**Product:** six-axis collaborative robot arm with a vacuum gripper

**Who and why**
- We sell ready-to-run handling cells to small workshops. A contract manufacturer builds the arms and our dealers install and repair them.
- The arm loads plates and small parts at a bench, next to people.

**Volume and cost**
- 6,000 a year
- Build cost up to €9,000 with gripper, without control box

**Performance**
- Carries 5 kg at the end of the supplied gripper, on top of the gripper's own weight
- Reaches 850 mm from the base axis, tool pointing down, at table height
- Every joint: 180°/s, and a full turn each way
- Returns to a point within ±0.05 mm
- Supplied gripper: flat plates up to 1 kg in any pose, at 0.8 bar vacuum
- Measures pushes of 50 N at the tool with full payload
- Typical draw 200 W
- At most 25 kg with gripper and supply cable

**Safety and use**
- ISO 10218-1 and ISO/TS 15066
- Holds its pose without power; a fitter can then free any joint by hand
- An emergency stop must not drop the part
- Tools change by hand, without a key
- A dealer replaces a failed joint on site within two hours, with hand tools
- IP54: workshop dust and splashes

**Must fit**
- Our table plate: four M8 bolts and two 8 mm pins, all on a 132 mm circle
- Tools to ISO 9409-1-50-4-M6, with 24 V on an eight-pole M8 socket
- Our control box: 48 V fused at 10 A, 30 V standby, RS-485, M23 cable plug. It contains the stop circuit.
- The cell's 5 mm data lead, tied along the forearm

Processes and suppliers are open.

The designer's answer:

**What the stretched arm asks of each joint**

I start with reach. Links of 425 and 392.2 mm put the first wrist axis up to 817 mm from the shoulder. The gripper and its changer reach 185 mm beyond the tool face, so with the cup on the table that axis stands 122 mm above the shoulder axis and up to 808 mm out. The wrist adds 99.7 mm, which makes 908 mm. I need 850, so the elbow never has to be quite straight.

With the links level and the cup at the same height, the 5 kg hangs 0.30 m from the first wrist axis and 1.12 m from the shoulder. It asks 55 N·m there. I estimate the upper arm at 8.1 kg and 0.21 m, the forearm at 2.9 kg and 0.6 m, and wrists, tool end and gripper at 4 kg and 0.9 m. They add 69, so the shoulder holds 124 N·m. At the first wrist the payload asks 14.8 N·m, and about 18 with the gripper and the wrist's own parts.

**Motors in the joints, wires through them**

Motors in the base with belts would lighten the arm, but every belt must cross joints that turn 720° in all, and a dealer couldn't replace one joint alone. I put motor, gear, brake, encoders and electronics in each joint, round a hollow shaft.

Backlash chooses the gear. At 850 mm, ±0.05 mm is 12 arc seconds. A planetary gear with 3 arc minutes of play would let the tool wander 0.74 mm. A strain wave gear has practically none. I hold its flexible cup and take the output from the rigid ring, so a 100:1 unit gives 101:1. Its crossed rollers also carry the link.

Six joints could have six sizes. Cost decides against that: two sizes, three of each per arm, give 18,000 modules of each size a year, and most tooling is paid twice instead of six times. Only the wrist housings need three versions, for ports of different length. The base joint is larger than gravity requires, which I accept.

The large motor gives 1.7 N·m × 101 × 0.75 = 128.8 N·m, which I rate at 128, against 124. At 180°/s it runs 3,030 rpm and is rated for 3,200. The controller's peak is 150 N·m, so 26 are left for acceleration when stretched and loaded. The payload alone has 6.3 kg·m², so that is 4 rad/s² at best.

The small gear bears 14 N·m on average, and the controller allows 28 at peak. The 18 N·m pose is therefore allowed for part of a cycle only. A larger wrist gear would cure this, but each kilogram added at the wrist takes 8 of the shoulder's spare 26 N·m. All three wrist modules must still get the next gear size. Half a kilogram more at the wrist uses up the 4 N·m between the shoulder's load and its motor's rating, so the large joints must get a stronger motor too, chosen once that load is worked out again.

**Stopping without breaking the gear**

When power fails, a spring lifts a pin between four arms of a steel star on the motor shaft. A solenoid holds the pin down. At full voltage each 48 ohm coil takes 48 W, and six would take 288 W, over the whole power budget. After a short pulse I hold them at 15% duty, about 1 W each.

A star fixed to its shaft would wreck the gear. At full speed the stretched payload alone carries 31 J. At the gear's momentary limit of 369 N·m, stopping it takes almost 5° of joint travel, and a rigid pin allows nothing like that. So the star slips between two bronze washers, in the large joints under a 580 N spring: 2 × 0.15 × 580 N × 14.3 mm = 2.5 N·m, or about 250 N·m at the joint, set to between 240 and 260. If friction falls to 0.12, the lowest setting still holds 192 N·m. If it rises to 0.2, the highest gives 347, still under the gear's limit. I use 350 N·m as the structural load. A shim behind the spring sets each clutch at its test.

**Housings, seams and links**

The large gear is 110 mm across, so the housing is 116, with 3 mm round the gear. Output flange, gear and most of the motor take up the 76 mm between the output face and the port axis. The port floor stands 62 mm out, just clear of the barrel, and the two place the upper arm 138 mm beside the base axis. The forearm runs 131 mm inboard of it. With both links in one plane, the elbow couldn't fold the forearm past the upper arm.

A flange with axial screws would need heads outside the 116 mm outline, because the gear fills the inside. Instead, each output ends in a spigot inside a collar, held by ten radial countersunk screws under a rubber band. Twisted by 350 N·m, each M4 takes 350 / 0.053 / 10 = 660 N, or 810 N in the elbow's 86 mm seam; tilting puts under 2 kN on any one. A dowel and notch fix the angle.

Housings are die-cast A380, with gear, stator and bearing seats cut in one set-up so that they stay in line. Their rim slopes 19°: it must clear the port on one side, and can drop on the other so that tools reach the encoder screws.

A one-piece cast upper arm would need a long core and a large die. I bond turned 6061 rings into 6063 tube, 85 × 3 mm for the upper arm and 70 × 2.5 mm for the forearm. At their laps they thin to 2.5 and 2 mm, where 350 N·m gives 27 and 50 MPa. One keyway leaves 1.4 and 0.9 mm of that, where twisting by 350 N·m gives 23 and 54 MPa of shear; fatigue at its corners must be worked out. Stiffness sets the diameter: a 60 mm upper arm tube of the same wall bends three times as far. The elbow is a hollow curve that slides can't core, so it is gravity-cast A356 round sand. The base is forged 6061. Lids are moulded PC-ABS; shafts are hardened 42CrMo4.

**Full turns with nothing outside**

Separate leads from six motors would put 18 phase wires and 48 encoder wires into the base joint's tube, a thick bundle to twist. Each joint has its own drive board instead, so only 48 V and one RS-485 pair go from board to board. The bundle is 3.7 mm near the base and 2.1 mm at the hand. The wrist plugs are 8.1 mm over the latch and still pass. Each trunk that crosses a joint is held on both sides of it and twists between. I estimate that the tightest bears about 383°, little more than the turn required.

On a stop, the motors brake the arm and the control box then cuts the 48 V. Lowering 5 kg fully stretched at full speed, they need at least 3.14 / 4 = 0.8 s, but the contactors open after 0.5 s and the brakes catch the arm. The stronger motors must be chosen to stop it in time. The 30 V standby keeps processors and gripper alive, but can't drive a joint or release a brake, since their 12 V supply shuts off below 41.6 V. A processor and a separate monitor each drop the brake through their own switch.

**The hand**

A bought force sensor rated 200 N and 30 N·m sits behind the tool face. Payload, gripper and a 50 N push make 109 N and about 21 N·m. The face touches the housing only through an O-ring. A lever changer carries the gripper. Its 35 mm cup seals on 32.6 mm, so 0.8 bar pulls 67 N. With friction 0.5 and a factor of 2, that leaves 16.7 N along the plate: 1.2 kg with 4 m/s² of acceleration.

**Assembly and service**

Each module is built and tested alone: rear bearing and stator, shaft, seal and gear, output flange, then clutch, board and encoders from the lid side. The arm grows outward from the base. At each seam the wires go through, the dowel finds its notch, the screws go in crosswise and the band goes over them. Lids follow, then the gripper. In service a module is exchanged whole, already zeroed.

**Check against the brief**

- 5 kg: not shown as drawn, since the shoulder has only a thin margin on estimated masses (124 N·m against 128 rated). With the larger wrist gears it needs the stronger motor, whose load is to be worked out and whose heat is to be tested. With the tool level, wrists 1 and 2 exceed their gears' average rating, so there it is missed for continuous work.
- Reach: met, 908 mm.
- 180°/s: met by the motors. Lifting the stretched payload that fast takes 124 × 3.14 / 0.75 = 520 W, more than the 480 W behind the 10 A fuse, so it is possible for moments only; run-up is slow there too. That is enough, since at this speed even a lift through half a turn takes only a second.
- Full turns: the drives allow them at all six joints, the cables only by an estimate (383° for 360°). On a bench the upper arm meets the table first, and at the elbow the wrist meets the arm, so missed at those two; the other four have room in open poses. The cables' turn and life are to be tested. I see no cheap cure for the two misses: can your cells do with less than a full turn at shoulder and elbow?
- ±0.05 mm: to be tested.
- 1 kg plates: met when dry, up to 1.2 kg if the controller holds acceleration to 4 m/s²; beyond 0.4 m from the turning axis that means less than full speed. Missed when wet: with friction 0.25, 67 × 0.25 / 2 = 8.4 N is less than the plate's 9.8 N, so the gripper must get a larger cup. The full 5 kg needs another tool.
- 50 N push: within the sensor's range (109 of 200 N, about 21 of 30 N·m); how much the O-ring carries past it is to be tested.
- 200 W: to be tested.
- Mass: 21.6 kg estimated as drawn; with the larger wrist gears and stronger motors it is still to be checked against the 25.
- Holding without power: met, with at least 192 N·m against 124, and 27 against 18 at the wrists. The motor may turn up to a quarter turn before the pin catches, under 0.9° at the joint, or 17 mm at the stretched cup from the shoulder alone.
- Freeing by hand: met, but the lid must come off first and the arm must be held up. A second person must do this at the wrist, where the stretched arm weighs over 150 N with its payload (124 N·m at 0.82 m). A label inside each lid says so, and the manual must say it too.
- Part held through a stop: the standby keeps the pump running; whether the cup keeps its plate while the arm brakes from full speed is to be tested. If the mains fail, the brakes stop the arm more abruptly, and the check valve holds only until the vacuum leaks away, so there it is missed. A battery supply must therefore back up the control box, so that the motors still brake the arm and the pump runs until someone takes the part; its capacity has to be worked out.
- Tool change by hand: met by the changer's lever.
- Two-hour joint exchange: to be tested.
- IP54: O-rings, shaft seals, sliding PTFE rings and lid gaskets are there; to be tested.
- ISO 10218-1 and ISO/TS 15066: missed as drawn. At full speed the payload's 31 J is more than ten times what ISO/TS 15066 lets any part of the body take. A safety scanner must slow the arm when anyone is near, to a speed still to be worked out; the rest is to be tested.
- Table, tool, control box and data lead: met (holes on 132 and 50 mm circles, M8 and M23 sockets, 5 mm eyes); two straps take the lead, which the cell must keep slack because it can't follow full turns. With it fitted those are missed: do your cells need both at once?
- 6,000 a year: the processes chosen suit it; the stations for building and testing 36,000 modules have yet to be planned.
- €9,000: not costed, which must be done before release. Two module sizes, die-cast housings and stock tube serve it.

The model that follows doesn't yet have the larger cup, the larger wrist gears, the stronger large motors, the scanner or the battery supply. Without the last two the arm can't be released at all, and without the gears and motors not for continuous work with 5 kg.

design.py (build123d, millimetres) builds the pieces and their assembly, and ends with product, the parts list, where each made piece names the folder of its shop programs. Its other words: bodies: what moves as one, the first standing still; joins: how the copies of a body hold; joints: a tree, each at 0 in the pose drawn; stops: copies that meet at the end of a range; couples: gears, screws, belts and cables; followers: pushed along until they touch; springs: their two ends; cables: drawn only; order: each copy with the way it comes from, and how far; show: about six seconds of the product at work; stands: false if it is held, hung or bolted down; mounted: what a wall, door or bench holds; yearly: how many are made in a year; spec: the ratings, loads, sizes and flows of such a product; drives: what moves each axis; tools: tool points with their payload; harnesses: wires and cables with their ends, holds and runs, cut to length; tolerances: datums, sizes and fits that matter, by piece. Part 1 of 3:

FILE: design.py
"""Six-axis collaborative arm, 5 kg and 850 mm, with a tool changer and an electric vacuum gripper."""

from functools import cache
from math import cos, dist, radians, sin, tan
from types import SimpleNamespace

from build123d import *


class Sizes(SimpleNamespace):
    """A group of named sizes."""
    __hash__ = object.__hash__


# ---------------------------------------------------------------- axes and pose
SHOULDER_HEIGHT, UPPER_ARM, FOREARM = 162.5, 425, 392.2
UPPER_SIDE, FOREARM_SIDE, WRIST_SIDE = 138, 7, 133.3  # beside the base axis
WRIST_LENGTH, TOOL_LENGTH = 99.7, 99.6
FOREARM_DROP, TOOL_TURN, GRIPPER_TURN = 33, -20, 30

# ---------------------------------------------------------------- fits and threads
PILOT_PLAY, SEAM_PLAY, BOND_PLAY, PRESS, BEARING_FIT = 0.04, 0.12, 0.08, 0.03, 0.01  # on the diameter; bearings are tight on the shaft (k5) and free in their seats (H7)
TUBE_BOND = 0.02  # for retaining compound: the cable tube is so much under its nominal size, its seat in the output flange so much over
HUB_PRESS = 0.015  # the tube bearing's ground seat (N6); hub and ring are both steel, so it stays tight when warm
TUBE_MOUTH = 2  # radius over which a trunk leaves its cable tube
LEAD_IN, EDGE = 0.5, 0.3
PITCH = {2: 0.4, 2.5: 0.45, 3: 0.5, 4: 0.7, 6: 1, 8: 1.25}
CLEARANCE = {2: 2.4, 2.5: 2.9, 3: 3.4, 4: 4.5, 6: 6.6}
CAP_HEAD = {2: (3.8, 1.5), 2.5: (4.5, 2), 3: (5.5, 2.5), 4: (7, 3), 6: (10, 5), 8: (13, 6)}  # head, key
SUNK_HEAD = {3: (6.72, 2), 4: (8.96, 2.5)}
DRAFT, BOSS_DRAFT, STOCK, BORE_STOCK, CAST_FILLET = 1.3, 2, 0.5, 0.3, 1.5
PRINT = 45  # the slides of a die reach so far past the casting

# ---------------------------------------------------------------- seams: a spigot in a collar, radial screws, a rubber band
LARGE_SEAM = Sizes(d=116, collar=113, bore=106, band=13, screw=4, length=10, sink=0.25)
ELBOW_SEAM = Sizes(d=96, collar=93, bore=86, band=13, screw=4, length=10, sink=0.25)
SMALL_SEAM = Sizes(d=77, collar=74, bore=68, band=8.5, screw=3, length=8, sink=0.15)
SEAM_ANGLES = [side * a for side in (1, -1) for a in range(30, 180, 30)]  # five a side
COLLAR_GAP, SLIDE_RING, PORT_SHOULDER = 0.2, 1, 2  # the spigot stops on the shoulder
BAND = Sizes(thick=2, stretch=1.5, squeeze=0.4)
DOWEL = Sizes(d=3, length=8, proud=2.5, notch=3.2, angle=180)

# ---------------------------------------------------------------- joint modules
# A module's origin is where its axis meets the axis of its port. The lid is toward +Z, the output toward -Z, the port toward +X.
RIM_SLOPE, GASKET, GASKET_SQUEEZE, GASKET_WIDTH = 19, 3, 1, 3  # the gasket is closed-cell EPDM foam
RIM = Sizes(step=0.4, high=2)  # the spigot that the lid's skirt goes over
LID = Sizes(wall=2, foot=0.8, skirt=1.5, play=0.12, bead=3.5, proud=0.9, recess=7, post_seat=6.5, draft=1.5)
LID_PANEL = Sizes(wide=18, z=(15, 40), r=(39, 37.5), root=32)  # raised on the tall side of a wrist lid
LABEL = Sizes(d=40, thick=0.2)  # glued under the lid's flat top
BOARD_THICK, PLATE_THICK, BUSH_LIP = 1.6, 1.5, 1.5
TAB = Sizes(wide=4, radius=1.5, drop=8, foot=(7, 2), tie=3.8)  # bent down from the wire plate; the port's trunk is tied to it
FINGER_BAY, CLOSE_HOLE = 18, 0.05  # in the wire plate: over the solenoid, and the play of its locating holes
POST = Sizes(flats=5, screw=3, lower=20, upper=8, stud=7, tapped=6.5)
STAR = Sizes(thick=2, arms=4, gap=1.8, washer=1, play=0.2, preload=0.2)
SHIM = 1  # behind the clutch spring; picked in steps of 0.1 at the module's brake test
KEYWAY = Sizes(wide=3, deep=0.9)  # in the input shaft, for the friction washers' tabs and the encoder hub's set screw
PIN = Sizes(d=7, body=7.5, stem=2.5, length=15, bore=4.5, deep=6, stroke=2.5, under=0.5, play=0.06, floor=0.5, bush=10, boss=14)
# 1.8 N released, 1.3 N braked: the pin rises through the star in 2.9 ms, and at full speed the next arm comes after 3.3 ms
SPRING = Sizes(wire=0.3, outer=3.6, coils=12, free=16)
# 1230 turns of 0.13 wire in a winding of 7 x 12.2 x 11.6. At 100 C the 48 V pulse gives 935 ampere-turns, 2 N at the start of the stroke;
# 15% duty then holds it with 3.5 N, and warms the coil by 30 K. The moulded foot keeps the frame off the board's copper.
SOLENOID = Sizes(deep=12.5, wide=16, high=15, foot=1, rod=2.5, core=6, tail=3, hole=4, ohms=48)
HEAD = Sizes(inward=4, outward=13, wide=16, high=9, slot=(3, 4.7), screws=(10, 5.5), screw=2.5, bracket=2)
HUB = Sizes(lift=1, shaft=5, seat=5.5, top=9.5, disc=0.6)  # above the board
GRUB = Sizes(d=2.5, length=3, wall=3.5, collar=4.5, flat=0.2)  # set screws of both encoders, and the flat on the cable tube
GROOVE_PLAY = 0.1  # of a retaining ring
BEARING_SPRING = 1  # fitted height of the washer that takes up the tolerances between the input bearings
PLATE_SUNK = 0.1  # the seal plate stays clear of the gear's hat
RING = Sizes(lift=14.5, thick=2, gap=0.3, inward=5.5, outward=7, wide=14, screws=(3, 4))
RING.head = POST.lower - RING.lift - RING.thick - RING.gap

LARGE = Sizes(
    name="Large", seam=LARGE_SEAM, d=116, blend=7, end=-62, rim=40, top=65, wall=3,
    lid_rows=((0, 0), (0.25, 1.2), (0.5, 2.6), (0.72, 4.2), (0.88, 6.2), (0.97, 9), (1, 12)),  # share of the height, inset
    lid_shift=0.3, lid_tilt=0.25,
    window=15, channel=22, port_floor=27, waist=2, port_draft=1, ribs=(20, 70, 110, 160, 200, 250, 290, 340),
    gear=110, gear_face=-31, gear_length=34, hat=3.5, stack=24, race=90, spline=85, spline_width=10, cup=61.2,  # size 25
    gear_circle=102, flange_circle=77, bolts=12, flange_bolts=16, screw=4, gear_screw=30, flange_screw=25, deck=6, pilot=3.5, o_ring=(65, 1.5),
    stator=76, stator_bore=46, stack_z=(-24.5, 1.5), end_turn=3.5, ceiling=6.5, rear_wall=3.5, sleeve=4, lead_way=(8, 6.5),
    bearing="6805", bearing_size=(25, 37, 7), inner_ring=28.8, lip=33, front_z=-73, rear_z=7.5, seat_mouth=4, bore_ring=(39, 32.5, 1.5), preload=60,
    shaft_bore=21, cam_seat=28, seal=(30, 37, 4), seal_plate=(80, 2), collar=36, rotor_seat=32,
    circlip=(23.9, 28.2, 1.2), washer=32, pin_at=(32.5, 270), star_root=40, star_arm=8, clutch=Sizes(fitted=3.6, free=6, turns=10, strip=0.32, newtons=580), key_angle=208,
    tube=20, tube_bore=17, tube_bearing="6704", tube_bearing_size=(20, 27, 4), tube_inner_ring=22.4, boss=4, grease=26,
    bush=Sizes(bore=3, neck=14, d=17), tab=(45.5, 6.5),
    board=102, board_bore=29, notch=(41, 22), post_circle=92, post_spot=12, post_angles=(45, 135, 225, 315), disc=50, head_angle=180, ring=39, ring_angle=90,
    sockets={"port power": (42, 26), "port bus": (34, 0), "bore power": (44.5, 78), "bore bus": (44, 250), "motor": (40, 336), "motor encoder": (44, 157), "output encoder": (44, 97),
             "wrist power": (44.5, 113)})
SMALL = Sizes(
    name="Small", seam=SMALL_SEAM, d=77, blend=5, end=-48, rim=26.5, top=53, wall=2.5,
    lid_rows=((0, 0), (0.19, 0.3), (0.41, 0.7), (0.66, 1.3), (0.86, 2.5), (0.97, 4.6), (1, 7)), lid_shift=0.1, lid_tilt=0,
    window=11, channel=16, port_floor=22, waist=0.6, port_draft=1.5, ribs=(22.5, 112.5, 157.5, 202.5, 247.5, 337.5),
    gear=70, gear_face=-26, gear_length=23.5, hat=2.5, stack=14.5, race=55, spline=50, spline_width=6, cup=35,  # size 14
    gear_circle=64, flange_circle=44, bolts=8, flange_bolts=8, screw=3, gear_screw=20, flange_screw=16, deck=5.5, pilot=2.5, o_ring=(37, 1),
    stator=50, stator_bore=31, stack_z=(-20, -10), end_turn=3.5, ceiling=-5, rear_wall=2.5, sleeve=3, lead_way=(4, 4.4),
    bearing="6803", bearing_size=(17, 26, 5), inner_ring=19.9, lip=23.5, front_z=-55, rear_z=-2, seat_mouth=-5, bore_ring=(27.2, 22.9, 1.2), preload=30,
    shaft_bore=13, cam_seat=19, seal=(22, 28, 4), seal_plate=(54, 1.5), collar=25, rotor_seat=22,
    circlip=(16.2, 19.5, 1), washer=22.5, pin_at=(21, 245), star_root=27, star_arm=5, clutch=Sizes(fitted=1.5, free=3.5, turns=6, strip=0.18, newtons=120), key_angle=196,
    tube=12, tube_bore=9, tube_bearing="6701", tube_bearing_size=(12, 18, 4), tube_inner_ring=13.9, boss=2, grease=16.5,
    bush=Sizes(bore=2, neck=9, d=12), tab=(29, 4),
    board=67, board_bore=20, notch=(27, 14), post_circle=60, post_spot=10, post_angles=(60, 180, 300), disc=28, head_angle=130, ring=26, ring_angle=210,
    sockets={"port power": (26.5, 31), "port bus": (20.5, 3), "bore power": (24, 88), "bore bus": (27, 276), "motor": (25, 328), "motor encoder": (27.5, 162), "output encoder": (28, 212)})

for s in (LARGE, SMALL):  # levels that follow from the stack of parts
    s.face = s.end - SLIDE_RING - s.seam.band
    s.gear_end = s.gear_face - s.gear_length
    s.clip_z = s.rear_z + s.bearing_size[2]
    s.star_z = s.clip_z + s.circlip[2] + STAR.washer
    s.clutch_z = s.star_z + STAR.thick + STAR.washer
    s.top_clip_z = s.clutch_z + s.clutch.fitted + SHIM
    s.pin_z = s.star_z - PIN.under - PIN.body
    s.hub_top = s.clip_z + 1.5
    s.board_z = s.pin_z + PIN.length + 2
    s.board_top = s.board_z + BOARD_THICK
    s.plate_z = s.board_top + POST.lower
    s.lid_seat = s.plate_z + PLATE_THICK + POST.upper
    s.lead_x = (s.stator - s.lead_way[1]) / 2 - 1.5
    s.key_floor = s.bearing_size[0] / 2 - KEYWAY.deep
    s.collar_z = s.board_top + RING.lift - GRUB.collar

# From a module's axis to the floor of its port
LARGE_PORT = UPPER_SIDE + LARGE.face
WRIST_PORTS = (52, WRIST_SIDE - FOREARM_SIDE + SMALL.face, WRIST_LENGTH + SMALL.face)

# ---------------------------------------------------------------- base, tubes, elbow
BASE = Sizes(d=149, foot=16, top=SHOULDER_HEIGHT + LARGE.face, bolt_circle=132, hole=8.5, bolt_angles=(45, 135, 225, 315), seat=20,
             pocket=11, pocket_at=68.5, pocket_flare=35, pin=8, pin_deep=8,
             bore=100, floor=10, socket_z=36, socket_face=67, socket_spot=30, socket=20, socket_pitch=1.5, socket_shank=14, earth=(-22, 18), lug=0.8)
FORGING = Sizes(draft=3, inner_draft=5, stock=1.5, corner=2, fillet=10)  # of the base, whose inside stays as forged
CLIP = Sizes(bore=3.5, wall=1.2, wide=8, post=(9, 22))  # holds the first trunk in the base
BEND = Sizes(rise=UPPER_SIDE - FOREARM_SIDE + LARGE.face, run=58, throat=1.5, walls=(6, 5, 4.5, 4.5, 4.5, 5, 6))
UPPER_TUBE, FOREARM_TUBE = Sizes(d=85, wall=3), Sizes(d=70, wall=2.5)  # walls
LAP, PLUG_WALL = 20, 3  # bonded lap of a flare in its tube
TUBE_KEY = Sizes(length=5, proud=0.9, at=15, wide=3.05, deep=1.1)  # a dowel in each flare runs in the tube's one keyway, so the link's axes come out parallel
UPPER_FLARE = Sizes(seam=LARGE_SEAM, tube=UPPER_TUBE, land=4, length=34, radius=22, key_angle=0)
ELBOW_FLARE = Sizes(seam=ELBOW_SEAM, tube=FOREARM_TUBE, land=5, length=34, radius=22, key_angle=0)
WRIST_FLARE = Sizes(seam=SMALL_SEAM, tube=FOREARM_TUBE, land=2, length=22, radius=26, key_angle=180)
UPPER_TUBE.length = UPPER_ARM - 2 * (LARGE_PORT + UPPER_FLARE.length)
FOREARM_TUBE.length = FOREARM - BEND.run - ELBOW_FLARE.length - WRIST_FLARE.length - WRIST_PORTS[0]

# ---------------------------------------------------------------- tool end
# Tool face: ISO 9409-1-50-4-M6
FACE = Sizes(d=63, proud=6.5, thick=10.5, circle=50, screw=6, thread=7.5, angles=(45, 135, 225, 315), pin=6, pin_deep=6, recess=31.5, recess_deep=6)
SENSOR = Sizes(d=56, thick=8, circle=42, screw=3, thread=6.3, bolts=6, hole=18)
TOOL = Sizes(d=75, length=TOOL_LENGTH + SMALL.face - FACE.proud, socket_z=-8.5, socket=8, socket_pitch=1, socket_shank=6, socket_face=36.5, socket_spot=12,
             bore=64, step=-16, well=49, deck=-20.5, skirt=64, board=62, board_hole=10, board_circle=55, board_angles=(60, 180, 300), board_screw=3,
             tie=20, tie_hole=2.8, tie_span=5.4, sockets={"power": (21, 147), "bus": (11.5, 132), "port": (14, 0), "sensor": (17, 180)})
TOOL_PINS = (("AI2", "white"), ("AI3", "brown"), ("DI1", "green"), ("DI0", "yellow"), ("TOOL_24V", "grey"), ("DO1", "pink"), ("DO0", "blue"), ("GND", "red"))
TOOL.sensor_z = -(TOOL_LENGTH + SMALL.face) + FACE.thick + SENSOR.thick
CHANGER = Sizes(d=73, high=22, neck=60, gap=5, plate=76, plate_high=20, cone=40, cone_high=10, seat=10, dowel=10)
GRIPPER = Sizes(long=100, wide=92, high=82, corner=10, round=124, shoulder=24, chin=12, lead=(8, -20))
SIDE_COVER = Sizes(long=72, z=(-70, -12), corners=(8, 22), seam=0.8)
CUP = Sizes(thread=10, stud=8, stem=13, stem_long=22, holder=28, holder_long=18, d=35, high=16, neck=9.7)
NIPPLE = Sizes(d=10, long=4, barb=14, nose=2.5)

UP = (Align.CENTER, Align.CENTER, Align.MIN)
DOWN = (Align.CENTER, Align.CENTER, Align.MAX)
OUTWARD = (Align.MIN, Align.CENTER, Align.MIN)


# ================================================================ sketches and features that many pieces share
def polar(r, angle, z=0):
    return (r * cos(radians(angle)), r * sin(radians(angle)), z)


def frame(origin, x, z):
    return Plane(origin=origin, x_dir=x, z_dir=z).location


def radial(r, angle, z):
    """A place on a cylinder, with its Z pointing outward."""
    return frame(polar(r, angle, z), (0, 0, 1), polar(1, angle))


def bolt_circle(d, count, z=0, half_step=False):
    return [polar(d / 2, (k + half_step / 2) * 360 / count, z) for k in range(count)]


def contour(*corners):
    """Corners (r, z) of a turned outline; a third number chamfers that corner, ("R", radius) before a corner leads to it on an arc."""
    points, rounds = [c for c in corners if c[0] != "R"], {b: a[1] for a, b in zip(corners, corners[1:]) if a[0] == "R"}
    out = []
    for before, here, after in zip(points[-1:] + points, points, points[1:] + points[:1]):
        if len(here) == 2:
            out.append((*here, rounds.get(here, 0)))
            continue
        for other in (before, after):
            share = here[2] / dist(here[:2], other[:2])
            out.append((here[0] + (other[0] - here[0]) * share, here[1] + (other[1] - here[1]) * share, 0))
    return out


def half_section(outline, rounded=(), radius=CAST_FILLET):
    """The sketch of an outline in the XZ plane, to be revolved about Z; the corners listed in rounded get a fillet."""
    with BuildSketch(Plane.XZ) as sketch:
        with BuildLine():
            for a, b in zip(outline[-1:] + outline, outline):
                RadiusArc(a[:2], b[:2], b[2]) if b[2] else Line(a[:2], b[:2])
        make_face()
        if rounded:
            fillet([v for v in sketch.vertices() if any(dist((v.X, v.Y), p) < 0.01 for p in rounded)], radius)
    return sketch.sketch


def turned(outline, rounded=(), radius=CAST_FILLET):
    with BuildPart() as part:
        revolve(half_section(outline, rounded, radius), Axis.Z)
    return part.part


def ring_outline(bore, d, z0, z1, edge=0):
    return contour(*[(*corner, edge) if edge else corner for corner in ((bore / 2, z0), (d / 2, z0), (d / 2, z1), (bore / 2, z1))])


def drafted(r, z0, z1, angle=DRAFT):
    """Two corners of a cast wall that starts at radius r and narrows on its way from z0 to z1; a negative angle widens it."""
    return (r, z0), (r - abs(z1 - z0) * tan(radians(angle)), z1)


def drilled_depth(d, thread):
    return thread + 2 * PITCH[d]


def tapped(places, d, thread):
    """Tapped holes along -Z of each place, with the tap drill's run-out below the thread."""
    with Locations(*places):
        Cylinder(d / 2, thread, align=DOWN, mode=Mode.SUBTRACT)
        Cylinder((d - PITCH[d]) / 2, drilled_depth(d, thread), align=DOWN, mode=Mode.SUBTRACT)


def drilled(places, d, depth):
    with Locations(*places):
        Cylinder(d / 2, depth, align=DOWN, mode=Mode.SUBTRACT)


def rib(length, thick, height, angle=DRAFT):
    """A drafted rib with round ends: its crest lies on z = 0 along X, its root below."""
    grow = 2 * height * tan(radians(angle))
    with BuildPart() as part:
        with BuildSketch(Plane.XY.offset(-height)):
            SlotCenterToCenter(length, thick + grow)
        extrude(amount=height, taper=angle)
    return part.part


# ================================================================ seams: the origin is on the collar's floor, +Z out of the collar
def collar_length(seam):
    return seam.band - COLLAR_GAP


def seam_places(seam, r, angles=SEAM_ANGLES):
    return [radial(r, a, collar_length(seam) / 2) for a in angles]


def seam_thread(seam):
    return seam.length - (seam.collar - seam.bore) / 2 + 2


def countersink(seam):
    return round(SUNK_HEAD[seam.screw][0] + 2 * seam.sink, 2)


def collar_corners(seam):
    top = collar_length(seam)
    return (seam.collar / 2, 0), (seam.collar / 2, top), (seam.bore / 2, top, LEAD_IN), (seam.bore / 2, 0)


def machine_collar(seam, place):
    """Cuts a collar out of the cast stub at that place."""
    with Locations(place):
        add(turned(contour((0, seam.band + 2), (seam.d / 2 + 3, seam.band + 2), (seam.d / 2 + 3, 0), *collar_corners(seam), (0, 0))), mode=Mode.SUBTRACT)


def collar_holes(seam, place):
    """Countersunk screw holes and the dowel's notch."""
    mouth, hole, wall = countersink(seam) / 2, CLEARANCE[seam.screw] / 2, (seam.collar - seam.bore) / 2
    with Locations(*[place * p for p in seam_places(seam, seam.collar / 2)]):
        add(turned(contour((0, 0.1), (mouth + 0.1, 0.1), (hole, hole - mouth), (hole, -wall - 1), (0, -wall - 1))), mode=Mode.SUBTRACT)
    with Locations(place * Rot(0, 0, DOWEL.angle) * Pos(seam.bore / 2 - 1, 0, notch_floor(seam))):
        Box(wall + 2, DOWEL.notch, seam.band, align=OUTWARD, mode=Mode.SUBTRACT)


def notch_floor(seam):
    return collar_length(seam) / 2 - DOWEL.d / 2 - EDGE


def spigot_holes(seam, place=Location()):
    tapped([place * p for p in seam_places(seam, seam.bore / 2)], seam.screw, seam_thread(seam))
    drilled([place * p for p in seam_places(seam, seam.bore / 2, [DOWEL.angle])], DOWEL.d, DOWEL.length - DOWEL.proud)


def make_flat_ring(seam):
    """As moulded: it is stretched onto its collar, and squeezed between the shoulder and the slide ring."""
    bore = seam.collar - BAND.stretch
    with BuildPart() as ring:
        revolve(half_section(ring_outline(bore, bore + 2 * BAND.thick, -BAND.squeeze / 2, seam.band + BAND.squeeze / 2)), Axis.Z)
    return ring.part


def slide_ring_outline(seam):
    return ring_outline(seam.bore + 0.2, seam.d - 1, 0, SLIDE_RING)


def make_slide_ring(seam):
    with BuildPart() as ring:
        revolve(half_section(slide_ring_outline(seam)), Axis.Z)
    return ring.part


# ================================================================ housings
def rim_plane(s, lift=0):
    return Plane(origin=(0, 0, s.rim + lift), x_dir=(cos(radians(RIM_SLOPE)), 0, sin(radians(RIM_SLOPE))), z_dir=(-sin(radians(RIM_SLOPE)), 0, cos(radians(RIM_SLOPE))))


def port_place(port):
    return frame((port, 0, 0), (0, 0, 1), (1, 0, 0))


def post_points(s, z=0):
    return [polar(s.post_circle / 2, a, z) for a in s.post_angles]


def head_place(s, z=0):
    """The motor encoder's read head: its origin lies on the rim of the code disc."""
    return Rot(0, 0, s.head_angle) * Pos(s.disc / 2, 0, z)


def ring_head_place(s, z=0):
    return Rot(0, 0, s.ring_angle) * Pos(s.ring / 2, 0, z)


def screw_pair(place, screws):
    return [tuple((place * Pos(screws[0], side * screws[1])).position) for side in (1, -1)]


def rim_spigot(s):
    with BuildPart() as spigot:
        Cylinder(s.d / 2 - RIM.step, s.d, rotation=(0, 0, 180), align=UP)
        split(bisect_by=rim_plane(s), keep=Keep.BOTTOM)
        split(bisect_by=rim_plane(s, lid_lift(-RIM.high - 1)), keep=Keep.TOP)
    return spigot.part


def housing_skin(s, port):
    """The outside: a barrel with a blended side port, cut off on the slope, with a spigot for the lid."""
    with BuildPart() as skin:
        Cylinder(s.d / 2, 2 * s.d, rotation=(0, 0, 180))
        with BuildSketch(Plane(port_place(0))):
            Circle(s.d / 2 - 0.4)
        extrude(amount=port + collar_length(s.seam) + STOCK)
        fillet([e for e in skin.edges() if e.geom_type not in (GeomType.LINE, GeomType.CIRCLE)], s.blend)
        split(bisect_by=rim_plane(s, lid_lift(-RIM.high)), keep=Keep.BOTTOM)
        add(rim_spigot(s))
        split(bisect_by=Plane.XY.offset(s.end - STOCK), keep=Keep.TOP)
    return skin.part


def gear_room(s):
    """The cast room for gear, stator and rear bearing, which opens toward the output."""
    mouth, shoulder = s.gear / 2 - BORE_STOCK, s.stack_z[1] - STOCK
    gear = drafted(mouth + PRINT * tan(radians(DRAFT)), s.end - PRINT, s.gear_face - STOCK)
    winding = drafted(s.stator / 2 - 1.3, shoulder, s.ceiling, BOSS_DRAFT)
    nose = drafted(s.bearing_size[1] / 2 + s.sleeve, s.ceiling, s.seat_mouth, 10) if s.seat_mouth < s.ceiling else ()  # carries the retaining ring's groove
    return turned(contour((0, s.end - PRINT), *gear, *drafted(s.stator / 2 - BORE_STOCK, s.gear_face - STOCK, shoulder), *winding, *nose,
                          *drafted(s.bearing_size[1] / 2 - BORE_STOCK, s.seat_mouth, s.clip_z - STOCK, BOSS_DRAFT),
                          *drafted(s.lip / 2 - BORE_STOCK, s.clip_z - STOCK, s.hub_top, BOSS_DRAFT), (0, s.hub_top)), [gear[1], winding[1]], 1)


def board_room(s):
    """The cast room under the lid: round the motor's sleeve, with ribs, pillars for the posts and bosses for brake and read head."""
    deck, back, top = s.gear_face + s.deck, s.ceiling + s.rear_wall, s.d / 2 + PRINT
    hub = drafted(s.bearing_size[1] / 2 + s.sleeve, s.hub_top, back, -BOSS_DRAFT)
    sleeve = drafted(s.stator / 2 + s.sleeve - 0.5, back, deck, -DRAFT)
    wall = drafted(s.d / 2 - s.wall + PRINT * tan(radians(DRAFT)), top, deck)
    inner, pillar, outer = s.stator / 2 + 1, s.stator / 2 + s.sleeve + 1.4, s.d / 2 - 1
    with BuildPart() as room:
        revolve(half_section(contour((0, s.hub_top), *hub, *sleeve, *wall[::-1], (0, top)), [hub[1], *sleeve, wall[1]]), Axis.Z)
        with Locations(*[Rot(0, 0, a) * Pos((inner + outer) / 2, 0, back - 2) for a in s.ribs]):
            add(rib(outer - inner, 1.8, back - deck), mode=Mode.SUBTRACT)
        with Locations(*[Rot(0, 0, a) * Pos((pillar + outer) / 2, 0, s.board_z + STOCK) for a in s.post_angles]):
            add(rib(outer - pillar, 2 * POST.screw, s.board_z - deck + 2, 1), mode=Mode.SUBTRACT)
        bosses = [(p, 5.5) for p in screw_pair(head_place(s, s.board_z + STOCK), HEAD.screws)] + [(polar(*s.pin_at, s.hub_top), PIN.boss)]
        for point, d in bosses:
            with Locations(point):
                Cone(d / 2 + (point[2] - deck + 1) * tan(radians(DRAFT)), d / 2, point[2] - deck + 1, align=DOWN, mode=Mode.SUBTRACT)
        with Locations(polar(*s.pin_at, s.pin_z + STOCK)):  # cored for the brake pin's bush
            Cone(PIN.bush / 2 - 0.9, PIN.bush / 2 - 0.5, PIN.body, align=UP)
        with Locations(Pos(s.lead_x, 0, s.ceiling) * Rot(180, 0, 90)):  # way for the motor leads
            add(rib(*s.lead_way, s.rear_wall + 2, 3))
    return room.part


def port_room(s, port):
    """The cast room in the side port: radial ribs round a keyhole-shaped window for the wires."""
    crest, mouth, depth = s.d / 2 + 2.5, s.seam.bore / 2 - PORT_SHOULDER, s.d / 2 + 3.5 - s.port_floor
    with BuildPart() as room:
        with Locations(port_place(port)):
            add(turned(contour((0, PRINT), *drafted(s.seam.bore / 2 - BORE_STOCK + (PRINT - s.seam.band) * tan(radians(DRAFT)), PRINT, STOCK),
                               *drafted(mouth, STOCK, s.port_floor - port, s.port_draft), (0, s.port_floor - port))))
        # Behind the port the barrel's wall follows the draft of its inside, and swells again round the gear
        r, waist, deck = s.d / 2, s.d / 2 - s.waist, s.gear_face + s.deck
        add(Rot(0, 0, 180) * turned(contour((0, -s.d), (r, -s.d), (r, s.gear_face), (waist, deck), (waist, s.rim / 2), (r, r), (0, r))), mode=Mode.SUBTRACT)
        with Locations(*[port_place(crest) * Rot(0, 0, a) * Pos((s.window + 3 + mouth + 1) / 2, 0) for a in (*SEAM_ANGLES, DOWEL.angle) if abs(a) > 30]):
            add(rib(mouth - s.window - 2, 1.8, depth), mode=Mode.SUBTRACT)
        with Locations(port_place(s.d / 2 - s.wall - 4)):
            Cone(s.window - 0.5, s.window, s.wall + 6, align=UP)
            with Locations(Pos((mouth - 1.5 - s.channel / 2) / 2, 0) * Rot(180, 0, 0)):
                add(rib(mouth - 1.5 - s.channel / 2, s.channel - 1, s.wall + 6, 3))
    return room.part


def housing_bores(s):
    """Gear seat, seal plate's recess, stator bore and rear bearing seat: all cut in one set-up. The gear sits without play (K6 on h6)."""
    gear, plate, stator, seat = s.gear / 2, s.seal_plate[0] / 2, s.stator / 2 + BOND_PLAY / 2, (s.bearing_size[1] + BEARING_FIT) / 2
    recess = s.gear_face + s.seal_plate[1] + PLATE_SUNK
    return [(gear, s.end, s.gear_face), (plate, s.gear_face, recess), (stator, recess, s.stack_z[1]), (seat, s.seat_mouth, s.clip_z), (s.lip / 2, s.clip_z, s.hub_top + 0.2)]


def make_housing(s, port):
    with BuildPart() as housing:
        add(housing_skin(s, port))
        for room in (port_room(s, port), gear_room(s), board_room(s)):
            add(room, mode=Mode.SUBTRACT)
        # output end
        split(bisect_by=Plane.XY.offset(s.end), keep=Keep.TOP)
        for r, mouth, floor in housing_bores(s)[:-1]:
            revolve(half_section(contour((0, mouth - 0.1), (r + LEAD_IN + 0.1, mouth - 0.1), (r, mouth + LEAD_IN), (r, floor), (0, floor))), Axis.Z, mode=Mode.SUBTRACT)
        drilled([(0, 0, s.hub_top + 0.2)], s.lip, 3)
        # The rear bearing is the fixed one, between the lip and a ring in this groove (DIN 472): it takes the wave generator's thrust both ways
        revolve(half_section(ring_outline(s.lip, s.bore_ring[0], s.rear_z - s.bore_ring[2] - GROOVE_PLAY, s.rear_z)), Axis.Z, mode=Mode.SUBTRACT)
        tapped([Pos(p) * Rot(180, 0, 0) for p in bolt_circle(s.gear_circle, s.bolts, s.gear_face)], s.screw, s.deck + 2)
        # lid end
        heads = screw_pair(head_place(s, s.board_z), HEAD.screws)
        with Locations(*post_points(s, s.board_z), *heads):
            Cylinder(s.post_spot / 2, 2 * STOCK, align=UP, mode=Mode.SUBTRACT)
        tapped(post_points(s, s.board_z), POST.screw, POST.tapped)
        tapped(heads, HEAD.screw, POST.tapped)
        drilled([polar(*s.pin_at, s.star_z)], PIN.bush, s.star_z - s.pin_z + PIN.floor)
        # port
        machine_collar(s.seam, port_place(port))
        collar_holes(s.seam, port_place(port))
    return housing.part


# ================================================================ lids
def sloped_circle(r, z, share=1, x=0):
    """The cut through an upright cylinder by a plane that has a share of the rim's slope."""
    rise = share * tan(radians(RIM_SLOPE))
    return Face(Wire([Edge.make_ellipse(r * dist((0, 0), (1, rise)), r, Plane(origin=(x, 0, z + x * rise), x_dir=(1, 0, rise), z_dir=(-rise, 0, 1)))]))


def lid_crown(s, wall=0):
    """It rises from the sloping rim to a flat top; with a wall, the room inside it."""
    foot, r = s.rim + lid_lift(LID.foot) + (-0.5 if wall else 1.5), s.d / 2 - wall
    with BuildPart() as crown:
        loft([sloped_circle(r - inset, foot + share * (s.top - wall - foot), 1 - share * (1 - s.lid_tilt), inset * s.lid_shift) for share, inset in s.lid_rows])
    return crown.part


def lid_lift(gap):
    return gap / cos(radians(RIM_SLOPE))


def lid_notches(s, z, wide):
    """The notches for the screws, open toward the edge."""
    with Locations(*[Rot(0, 0, a) * Pos(s.post_circle / 2 + LID.recess, 0, z) * Rot(180, 0, 0) for a in s.post_angles]):
        add(rib(2 * LID.recess, wide, 2 * LID.recess + LID.wall, LID.draft), mode=Mode.SUBTRACT)


def lid_panel():
    (low, high), half = LID_PANEL.z, LID_PANEL.wide / 2
    side = drafted(half, low, high, LID.draft)
    with BuildPart() as panel:
        with BuildSketch(Plane.YZ.offset(-LID_PANEL.root)):
            Polygon(*side, *[(-y, z) for y, z in side[::-1]], align=None)
        extrude(amount=-LID_PANEL.r[0])
        with Locations((0, 0, low)):
            Cone(*LID_PANEL.r, high - low, align=UP, mode=Mode.INTERSECT)
    return panel.part


def lid_skin(s):
    """Its bead goes on down as a skirt round the housing's spigot, which takes a push from the side."""
    with BuildPart() as skin:
        loft([sloped_circle(*row) for row in drafted(s.d / 2 + LID.proud, s.rim + lid_lift(-LID.skirt), s.rim + lid_lift(LID.bead), 1)], ruled=True)
        add(lid_crown(s))
        if s is SMALL:
            add(lid_panel())
        lid_notches(s, s.lid_seat + LID.wall, LID.recess)
        drilled(post_points(s, s.lid_seat + LID.wall), CLEARANCE[POST.screw], LID.wall)
    return skin.part


def lid_room(s):
    skirt = s.d / 2 - RIM.step + LID.play
    with BuildPart() as room:
        add(lid_crown(s, LID.wall))
        loft([sloped_circle(skirt + 0.04, s.rim + lid_lift(-RIM.high)), sloped_circle(skirt - 0.04, s.rim + lid_lift(GASKET - GASKET_SQUEEZE))], ruled=True)  # rebate for spigot and gasket
        lid_notches(s, s.lid_seat, LID.recess + 1.4 * LID.wall)
        if s is LARGE:  # flat seats where the crown comes down on the posts
            with Locations(*[p for p in post_points(s, s.lid_seat) if p[0] < 0]):
                Cone(LID.post_seat / 2 + 0.2, LID.post_seat / 2, POST.upper, align=DOWN)
    return room.part


def make_lid(s):
    with BuildPart() as lid:
        add(lid_skin(s))
        add(lid_room(s), mode=Mode.SUBTRACT)
    return lid.part


def gasket_ellipses(s):
    return [(r / cos(radians(RIM_SLOPE)), r) for r in (s.d / 2 - RIM.step - 0.2, s.d / 2 - RIM.step - 0.2 - GASKET_WIDTH)]


def make_lid_gasket(s):
    outside, inside = gasket_ellipses(s)
    with BuildPart() as gasket:
        with BuildSketch():
            Ellipse(*outside)
            Ellipse(*inside, mode=Mode.SUBTRACT)
        extrude(amount=GASKET)
    return gasket.part


def lid_ceiling(s):
    """The middle of the lid's flat top, on its inside."""
    rise = s.lid_tilt * tan(radians(RIM_SLOPE))
    return frame((0, 0, s.top - LID.wall), (1, 0, rise), (-rise, 0, 1))


def make_lid_label():
    """It tells the fitter to have the arm held up before a brake is freed."""
    with BuildPart() as label:
        Cylinder(LABEL.d / 2, LABEL.thick, align=DOWN)
    return label.part


# ================================================================ turned pieces of a module
def output_flange_outline(s):
    """Its pilot grips the circular spline without play (K6 on h6), and is turned in one chucking with the front bearing's seat."""
    spigot, back, seat = (s.seam.bore - SEAM_PLAY) / 2, s.gear_end + s.pilot, (s.bearing_size[1] + BEARING_FIT) / 2
    groove, groove_z = s.o_ring[0] / 2 + s.o_ring[1], s.gear_end - 0.8 * s.o_ring[1]
    bore, nose, pilot, floor = (s.tube + TUBE_BOND) / 2, s.face - s.boss, s.spline / 2, s.front_z - BEARING_SPRING
    return contour((bore, nose, EDGE), (bore + 3, nose, EDGE), (bore + 3, s.face), (spigot, s.face, LEAD_IN), (spigot, back, LEAD_IN),
                   (pilot, back, LEAD_IN), (pilot, s.gear_end), (groove, s.gear_end), (groove, groove_z), (seat, groove_z, EDGE), (seat, floor), (bore, floor))


def counterbore(d):
    """Diameter and depth that sink a cap screw's head."""
    return CAP_HEAD[d][0] + (1 if d > 3 else 0.5), d + 0.5


def make_output_flange(s):
    bolts = [Pos(p) * Rot(180, 0, 0) for p in bolt_circle(s.flange_circle, s.flange_bolts, s.face, True)]
    with BuildPart() as flange:
        revolve(half_section(output_flange_outline(s)), Axis.Z)
        drilled(bolts, CLEARANCE[s.screw], s.gear_end - s.face)
        drilled(bolts, *counterbore(s.screw))
        drilled([(s.grease, 0, s.gear_end)], 3, s.gear_end - s.face)  # M3 grease port
        spigot_holes(s.seam, Pos(0, 0, s.face))
    return flange.part


def cable_tube_outline(s):
    bore, r, nose, end = s.tube_bore / 2, (s.tube - TUBE_BOND) / 2, s.face - s.boss, s.board_top + RING.lift + RING.thick + LEAD_IN
    return contour(("R", -TUBE_MOUTH), (bore + TUBE_MOUTH, nose - 1), (s.tube / 2 + 1, nose - 1), (s.tube / 2 + 1, nose), (r, nose), (r, end, EDGE), (bore, end, LEAD_IN),
                   (bore, nose - 1 + TUBE_MOUTH))


def make_cable_tube(s):
    """Bonded in the output flange; its other end is bonded in the encoder hub's bearing, which it keeps in place, and has a flat for the magnet ring."""
    with BuildPart() as tube:
        revolve(half_section(cable_tube_outline(s)), Axis.Z)
        with Locations((s.tube / 2 - GRUB.flat, 0, s.collar_z)):
            Box(1, s.tube, RING.lift, align=OUTWARD, mode=Mode.SUBTRACT)
    return tube.part


def cam_top(s):
    return s.gear_end + s.spline_width + 4


def input_shaft_outline(s, grind=0):
    """From the front: bearing, wave generator, seal track, collar, rotor, bearing with the brake, encoder hub."""
    bore, journal, cam, track = s.shaft_bore / 2, (s.bearing_size[0] + BEARING_FIT) / 2 + grind, s.cam_seat / 2 + grind, s.seal[0] / 2 + grind
    rotor, hub, front, collar = (s.rotor_seat - BOND_PLAY) / 2 + grind, (hub_bore(s) - BEARING_FIT) / 2 + grind, s.front_z + s.bearing_size[2], s.stack_z[0] - 2
    step, end, lead_in, edge = s.board_top + HUB.lift, s.board_top + HUB.shaft, LEAD_IN + grind / 2, EDGE + grind / 2
    return contour((bore, s.front_z, EDGE), (journal, s.front_z, lead_in), (journal, front), (cam, front, edge), (cam, cam_top(s)), (track, cam_top(s), lead_in),
                   (track, collar), (s.collar / 2, collar), (s.collar / 2, s.stack_z[0]), (rotor, s.stack_z[0]), (rotor, s.stack_z[1] + 1, lead_in),
                   (s.cam_seat / 2, s.stack_z[1] + 1), (s.cam_seat / 2, s.rear_z), (journal, s.rear_z), (journal, step), (hub, step), (hub, end, edge), (bore, end, EDGE))


def circlip_grooves(s):
    """The clutch spring presses the lower ring onto the bearing and the upper one against its groove's far flank."""
    return [(z, z + s.circlip[2] + GROOVE_PLAY) for z in (s.clip_z, s.top_clip_z - GROOVE_PLAY)]


def keyway_ends(s):
    return s.star_z - STAR.washer - 0.2, s.board_top + HUB.shaft + KEYWAY.wide


def make_input_shaft(s):
    with BuildPart() as shaft:
        revolve(half_section(input_shaft_outline(s)), Axis.Z)
        for z0, z1 in circlip_grooves(s):  # DIN 471
            revolve(half_section(ring_outline(s.circlip[0], s.collar, z0, z1)), Axis.Z, mode=Mode.SUBTRACT)
        start, end = keyway_ends(s)
        with BuildSketch(Plane.YZ.offset(s.key_floor)):
            SlotCenterPoint((0, (start + end) / 2), (0, end), KEYWAY.wide)
        extrude(amount=2 * KEYWAY.deep, mode=Mode.SUBTRACT)
    return shaft.part


def seal_plate_outline(s):
    bore, seat, rim, nose = s.seal[0] / 2 + 1, s.seal[1] / 2, (s.seal_plate[0] - SEAM_PLAY) / 2, -s.seal[2] - LEAD_IN
    return contour((seat, nose, LEAD_IN), (seat + 2, nose, EDGE), (seat + 2, 0), (rim, 0), (rim, s.seal_plate[1], EDGE), (bore, s.seal_plate[1]), (bore, 0), (seat, 0))


def make_seal_plate(s):
    with BuildPart() as plate:
        revolve(half_section(seal_plate_outline(s)), Axis.Z)
    return plate.part


def hub_bore(s):
    return s.bearing_size[0] - 1


def grub_place(s, bore, z, out=GRUB.wall):
    """A set screw in a hub that begins at z; its key comes in over the low side of the rim."""
    return radial(bore / 2 + out, s.key_angle, z + GRUB.collar / 2)


def hub_pilot(s):
    return s.tube_bearing_size[1] + 3


def hub_wall(s):
    return (hub_pilot(s) + 2 - hub_bore(s)) / 2


def encoder_hub_outline(s, grind=0):
    """It carries the code disc outside and the cable tube's bearing inside."""
    bore, pilot, seat = hub_bore(s) / 2, (hub_pilot(s) - PILOT_PLAY) / 2, (s.tube_bearing_size[1] - HUB_PRESS) / 2 - grind
    return contour((bore, HUB.lift, EDGE), (bore + hub_wall(s), HUB.lift, EDGE), (bore + hub_wall(s), HUB.seat), (pilot, HUB.seat), (pilot, HUB.top, EDGE),
                   (seat, HUB.top, EDGE + grind), (seat, HUB.seat), (bore, HUB.seat))


def make_encoder_hub(s):
    with BuildPart() as hub:
        revolve(half_section(encoder_hub_outline(s)), Axis.Z)
        tapped([grub_place(s, hub_bore(s), HUB.lift, hub_wall(s))], GRUB.d, hub_wall(s) + 1)
    return hub.part


def brake_pin_outline(grind=0):
    """The edge that catches the star is left sharp."""
    r = (PIN.d - PIN.play) / 2 + grind
    return contour((PIN.bore / 2, 0), (r, 0, EDGE), (r, PIN.body), (PIN.stem / 2, PIN.body), (PIN.stem / 2, PIN.length, EDGE), (0, PIN.length), (0, PIN.deep), (PIN.bore / 2, PIN.deep))


def make_brake_pin():
    """Its body rises between the arms of the star; pushed down, only the thin stem stands beside them."""
    with BuildPart() as pin:
        revolve(half_section(brake_pin_outline()), Axis.Z)
    return pin.part


def make_brake_spring():
    # The tube that the fitted coil fills
    with BuildPart() as spring:
        revolve(half_section(ring_outline(SPRING.outer - 2 * SPRING.wire, SPRING.outer, 0, PIN.deep + PIN.floor)), Axis.Z)
    return spring.part


# ================================================================ flat pieces of a module
def make_brake_star(s):
    tip = s.pin_at[0] - STAR.gap
    with BuildPart() as star:
        with BuildSketch() as blank:
            with PolarLocations(tip / 2, STAR.arms):
                Rectangle(tip + 1, s.star_arm)
            Circle(tip, mode=Mode.INTERSECT)
            Circle(s.star_root / 2)
            fillet([v for v in blank.vertices() if abs(v.Y) > 0.1], 1)
            Circle((s.bearing_size[0] + STAR.play) / 2, mode=Mode.SUBTRACT)
        extrude(amount=STAR.thick)
    return star.part


def make_friction_washer(s):
    """One lies on each side of the star. The tab turns it with the shaft, so that only the star's faces slip."""
    with BuildPart() as washer:
        with BuildSketch() as blank:
            Circle(s.washer / 2)
            Circle((s.bearing_size[0] + STAR.play) / 2, mode=Mode.SUBTRACT)
            with Locations((s.key_floor + STAR.play / 2, 0)):
                Rectangle(2 * KEYWAY.deep, KEYWAY.wide - STAR.play, align=(Align.MIN, Align.CENTER))
            fillet([v for v in blank.vertices() if abs(v.X - s.key_floor) < STAR.play], 0.2)
        extrude(amount=STAR.washer)
    return washer.part


def make_encoder_bracket():
    """It is screwed down on the board's tracks, so it is an insulator."""
    with BuildPart() as bracket:
        with BuildSketch():
            with Locations(((HEAD.outward + 1) / 2, 0)):
                RectangleRounded(HEAD.outward + 1, HEAD.wide + 3, 2)
            with Locations(*screw_pair(Location(), HEAD.screws)):
                Circle(CLEARANCE[HEAD.screw] / 2, mode=Mode.SUBTRACT)
        extrude(amount=HEAD.bracket)
    return bracket.part


def tab_bend(s):
    """Where the bend of the wire plate's tab begins."""
    return s.tab[0] - PLATE_THICK - TAB.radius


def wire_plate_sketch(s):
    """Large: a square with bays for the plugs, the read head and a finger. Small: three arms and a lobe for the output encoder.
    A close hole and a close slot locate it on two of the posts."""
    reach, eye, close = s.post_circle / 2, 3.8, POST.screw + CLOSE_HOLE
    first, second, third, *others = post_points(s)
    with BuildSketch() as blank:
        if s is LARGE:
            side = 2 * (first[0] + eye)
            RectangleRounded(side, side, eye)
            with Locations((side / 2 + 22, 0)):
                Circle(34, mode=Mode.SUBTRACT)
            with Locations((-side / 2, 0)):
                RectangleRounded(24, 40, 6, mode=Mode.SUBTRACT)
            with Locations(Rot(0, 0, s.pin_at[1]) * Pos(s.pin_at[0] + FINGER_BAY / 2, 0)):  # a finger releases the brake here
                SlotCenterToCenter(FINGER_BAY, FINGER_BAY, mode=Mode.SUBTRACT)
            fillet([v for v in blank.vertices() if abs(max(abs(v.X), abs(v.Y)) - side / 2) < 0.01 and min(abs(v.X), abs(v.Y)) < side / 2 - 2 * eye], 2)
        else:
            Circle(s.bush.d - 1)
            with Locations(*[Rot(0, 0, a) * Pos(reach / 2, 0) for a in s.post_angles]):
                SlotCenterToCenter(reach, 2 * eye)
            with Locations(ring_head_place(s)):
                RectangleRounded(2 * RING.outward + 1, RING.wide + 2, 3)
        with Locations((0, s.tab[1])):
            Rectangle(tab_bend(s), TAB.wide, align=(Align.MIN, Align.CENTER))
        Circle(s.bush.neck / 2, mode=Mode.SUBTRACT)
        with Locations(first):
            Circle(close / 2, mode=Mode.SUBTRACT)
        with Locations(third):
            SlotCenterToCenter(0.6, close, rotation=(s.post_angles[0] + s.post_angles[2]) / 2 + 90, mode=Mode.SUBTRACT)
        with Locations(second, *others):
            Circle(CLEARANCE[POST.screw] / 2, mode=Mode.SUBTRACT)
        with Locations(*screw_pair(ring_head_place(s), RING.screws)):
            Circle(1 + CLOSE_HOLE, mode=Mode.SUBTRACT)
    return blank.sketch


def make_wire_plate(s):
    (x, y), hinge = s.tab, Axis((tab_bend(s), 0, -TAB.radius), (0, 1, 0))
    with BuildPart() as plate:
        extrude(wire_plate_sketch(s), PLATE_THICK, (0, 0, 1))
        with BuildSketch(Plane.YZ.offset(tab_bend(s))):
            with Locations((y, PLATE_THICK / 2)):
                Rectangle(TAB.wide, PLATE_THICK)
        revolve(axis=hinge, revolution_arc=90)
        with Locations((x - PLATE_THICK, y, -TAB.drop)):
            Box(PLATE_THICK, TAB.wide, TAB.drop - TAB.radius, align=OUTWARD)
            Box(PLATE_THICK, *TAB.foot, align=OUTWARD)  # keeps the tie on
    return plate.part


def drive_board_holes(s):
    """Centre, diameter and the circle that is kept free of copper."""
    return [*[(p, 3.2, 7.5) for p in post_points(s)], *[(p, 2.7, 6.5) for p in screw_pair(head_place(s), HEAD.screws)], (polar(*s.pin_at), SOLENOID.hole, 5)]


def make_drive_board(s):
    with BuildPart() as board:
        with BuildSketch():
            Circle(s.board / 2)
            Circle(s.board_bore / 2, mode=Mode.SUBTRACT)
            with Locations((s.board / 2, 0)):  # the wires come up through this notch
                RectangleRounded(s.board - 2 * s.notch[0], s.notch[1], 3, mode=Mode.SUBTRACT)
        extrude(amount=BOARD_THICK)
        for point, d, _ in drive_board_holes(s):
            with Locations(point):
                Hole(d / 2)
    return board.part


# ================================================================ base
def base_inside():
    return drafted(BASE.bore / 2, BASE.top, BASE.floor, FORGING.inner_draft)


def base_outline():
    collar = [(r, BASE.top + z, *more) for r, z, *more in collar_corners(LARGE_SEAM)]
    return contour((0, 0), (BASE.d / 2, 0, LEAD_IN), (BASE.d / 2, BASE.foot), (LARGE_SEAM.d / 2, BASE.top), *collar, *base_inside(), (0, BASE.floor))


def bolt_pocket():
    """The wall of a bolt pocket on the +X side: a flank, the round back (from, through, to), a flank."""
    x, y, _ = polar(BASE.pocket, 90 + BASE.pocket_flare)
    dx, dy, _ = polar(24, BASE.pocket_flare)
    x += BASE.pocket_at
    return (x + dx, y + dy), (x, y), (BASE.pocket_at - BASE.pocket, 0), (x, -y), (x + dx, -y - dy)


def bolt_seat_rim():
    """The radius at which the bolts' seats run out of the cone."""
    return BASE.d / 2 - (BASE.d - LARGE_SEAM.d) / 2 * (BASE.seat - BASE.foot) / (BASE.top - BASE.foot)


def make_base():
    wall = bolt_pocket()
    with BuildSketch() as pocket:
        with BuildLine():
            ThreePointArc(*wall[1:4])
            Polyline(wall[3], wall[4], wall[0], wall[1])
        make_face()
    with BuildPart() as base:
        revolve(half_section(base_outline(), base_inside()[1:], FORGING.fillet), Axis.Z)
        with BuildSketch(Plane.XY.offset(BASE.seat)):
            with Locations(*[Rot(0, 0, a) for a in BASE.bolt_angles]):
                add(pocket.sketch)
        extrude(amount=BASE.top - BASE.seat, mode=Mode.SUBTRACT)
        chamfer([e for e in base.edges().filter_by(GeomType.CIRCLE) if abs(e.radius - bolt_seat_rim()) < 0.01], EDGE)
        drilled([polar(BASE.bolt_circle / 2, a, BASE.seat) for a in BASE.bolt_angles], BASE.hole, BASE.seat)
        drilled([Pos(p) * Rot(180, 0, 0) for p in bolt_circle(BASE.bolt_circle, 2)], BASE.pin, BASE.pin_deep)
        tapped([(*BASE.earth, BASE.floor)], 4, 6.5)
        tapped([(*CLIP.post, BASE.floor)], POST.screw, POST.stud + 0.5)
        with Locations(BASE_SOCKET):
            Cylinder(BASE.socket_spot / 2, 10, align=UP, mode=Mode.SUBTRACT)
        drilled([BASE_SOCKET], BASE.socket, BASE.socket_face - base_inside()[1][0] + 1)
        collar_holes(LARGE_SEAM, Pos(0, 0, BASE.top))
    return base.part


# ================================================================ tubes and elbow
def tube_seat(tube):
    return tube.d - 2 * tube.wall + 1


def tube_outline(tube):
    r, bore, seat, deep = tube.d / 2, tube.d / 2 - tube.wall, tube_seat(tube) / 2, LAP + 1
    return contour((seat, 0, LEAD_IN), (r, 0), (r, tube.length), (seat, tube.length, LEAD_IN), (seat, tube.length - deep), (bore, tube.length - deep - 1), (bore, deep + 1), (seat, deep))


def make_tube(tube):
    with BuildPart() as part:
        revolve(half_section(tube_outline(tube)), Axis.Z)
        Box(tube_seat(tube) / 2 + TUBE_KEY.deep, TUBE_KEY.wide, tube.length, align=OUTWARD, mode=Mode.SUBTRACT)
    return part.part


def flare_outline(flare):
    seam, spigot, plug, end = flare.seam, (flare.seam.bore - SEAM_PLAY) / 2, (tube_seat(flare.tube) - 2 * BOND_PLAY) / 2, flare.length + LAP
    mouth = seam.bore / 2 - seam_thread(seam) + 1.75  # the screw holes are tapped right through
    bore = tube_seat(flare.tube) / 2 - PLUG_WALL
    return contour((mouth, 0, LEAD_IN), (spigot, 0, LEAD_IN), (spigot, seam.band), (seam.d / 2, seam.band), (seam.d / 2, seam.band + flare.land),
                   ("R", flare.radius), (flare.tube.d / 2, flare.length), (plug, flare.length), (plug, end, LEAD_IN), (bore, end, LEAD_IN),
                   (bore, seam.band + abs(mouth - bore)), (mouth, seam.band))


def flare_key(flare):
    return radial(tube_seat(flare.tube) / 2, flare.key_angle, flare.length + TUBE_KEY.at)


def make_flare(flare):
    with BuildPart() as part:
        revolve(half_section(flare_outline(flare)), Axis.Z)
        spigot_holes(flare.seam)
        drilled([flare_key(flare)], DOWEL.d, TUBE_KEY.length)
    return part.part


BEND_MOUTHS = ((LARGE_SEAM, Pos(0, 0, BEND.rise)), (ELBOW_SEAM, port_place(BEND.run)))


def bend_body(hollow=False):
    """The elbow's sweep: round sections that fan about the throat, from the joint's mouth to the forearm's."""
    large, small = LARGE_SEAM.d / 2 - 0.4, ELBOW_SEAM.d / 2 - 0.4
    sections = []
    for k, wall in enumerate(BEND.walls):
        share = k / (len(BEND.walls) - 1)
        across, down, _ = polar(1, 90 * share)
        throat = Vector(large + (BEND.run - large) * share - BEND.throat * sin(radians(180 * share)), 0, BEND.rise + (small - BEND.rise) * share)
        back = Vector(BEND.run - (BEND.run + large) * across, 0, BEND.rise - (BEND.rise + small) * down)
        span = throat - back
        plane = Plane(origin=(throat + back) / 2, x_dir=span, z_dir=span.cross(Vector(0, 1, 0)))
        sections.append(Face(Wire.make_circle(span.length / 2 - wall * hollow, plane)))
    with BuildPart() as body:
        loft(sections)
    return body.part


def bend_skin():
    with BuildPart() as skin:
        add(bend_body())
        for seam, place in BEND_MOUTHS:
            with Locations(place):
                Cylinder(seam.d / 2 - 0.6, seam.band + 1, align=UP)
    return skin.part


def bend_room():
    """The sand core, with its prints."""
    with BuildPart() as room:
        add(bend_body(hollow=True))
        for seam, place in BEND_MOUTHS:
            with Locations(place):
                Cylinder(seam.bore / 2 - 1.7, seam.band + 16, align=UP)
    return room.part


def make_elbow_bend():
    with BuildPart() as bend:
        add(bend_skin())
        add(bend_room(), mode=Mode.SUBTRACT)
        for seam, place in BEND_MOUTHS:
            machine_collar(seam, place)
            collar_holes(seam, place)
    return bend.part

# ================================================================ tool end
def tool_housing_outline():
    r, hole = TOOL.d / 2, SENSOR.hole / 2
    return contour((TOOL.skirt / 2, -TOOL.length, LEAD_IN), (r, -TOOL.length, 1), (r, 0), *collar_corners(SMALL_SEAM), (TOOL.bore / 2, 0), (TOOL.bore / 2, TOOL.step),
                   (TOOL.well / 2, TOOL.step), (TOOL.well / 2, TOOL.deck), (hole, TOOL.deck, EDGE), (hole, TOOL.sensor_z, EDGE),
                   ((SENSOR.d + PILOT_PLAY) / 2, TOOL.sensor_z), ((SENSOR.d + PILOT_PLAY) / 2, TOOL.sensor_z - 2, EDGE), (TOOL.skirt / 2, TOOL.sensor_z - 2))


def tool_board_points(z=0):
    return [polar(TOOL.board_circle / 2, a, z) for a in TOOL.board_angles]


def make_tool_housing():
    with BuildPart() as housing:
        revolve(half_section(tool_housing_outline()), Axis.Z)
        drilled(bolt_circle(SENSOR.circle, SENSOR.bolts, TOOL.deck), CLEARANCE[SENSOR.screw], TOOL.deck - TOOL.sensor_z)
        tapped(tool_board_points(TOOL.step), TOOL.board_screw, 5.5)
        with Locations(TOOL_SOCKET):
            Cylinder(TOOL.socket_spot / 2, 3, align=UP, mode=Mode.SUBTRACT)
        drilled([TOOL_SOCKET], TOOL.socket, 8)
        collar_holes(SMALL_SEAM, Location())
    return housing.part


def tool_flange_outline():
    r, pilot = FACE.d / 2, (SENSOR.d + PILOT_PLAY) / 2
    return contour((FACE.recess / 2, 0, LEAD_IN), (r, 0, LEAD_IN), (r, FACE.thick + 3, LEAD_IN), (pilot, FACE.thick + 3, EDGE), (pilot, FACE.thick), (0, FACE.thick),
                   (0, FACE.recess_deep), (FACE.recess / 2, FACE.recess_deep))


FACE_GROOVE = Sizes(d=61.6, z0=8, z1=10, ring=(61, 1.5))  # O-ring between flange and housing


def sensor_flange_points(z=0):
    return [polar(SENSOR.circle / 2, a, z) for a in (20, 100, 160, 200, 260, 340)]


def make_tool_flange():
    """The tool face lies on z = 0."""
    with BuildPart() as flange:
        revolve(half_section(tool_flange_outline()), Axis.Z)
        revolve(half_section(ring_outline(FACE_GROOVE.d, FACE.d + 1, FACE_GROOVE.z0, FACE_GROOVE.z1)), Axis.Z, mode=Mode.SUBTRACT)
        tapped([Pos(p) * Rot(180, 0, 0) for p in face_points()], FACE.screw, FACE.thread)  # blind, so that nothing gets in past the O-ring
        drilled([Pos(FACE.circle / 2, 0) * Rot(180, 0, 0)], FACE.pin, FACE.pin_deep)
        with Locations(*face_points(), (FACE.circle / 2, 0)):
            Cone(FACE.screw / 2 + LEAD_IN, FACE.screw / 2 - LEAD_IN, 2 * LEAD_IN, align=UP, mode=Mode.SUBTRACT)
        tapped(sensor_flange_points(FACE.thick), SENSOR.screw, SENSOR.thread)
    return flange.part
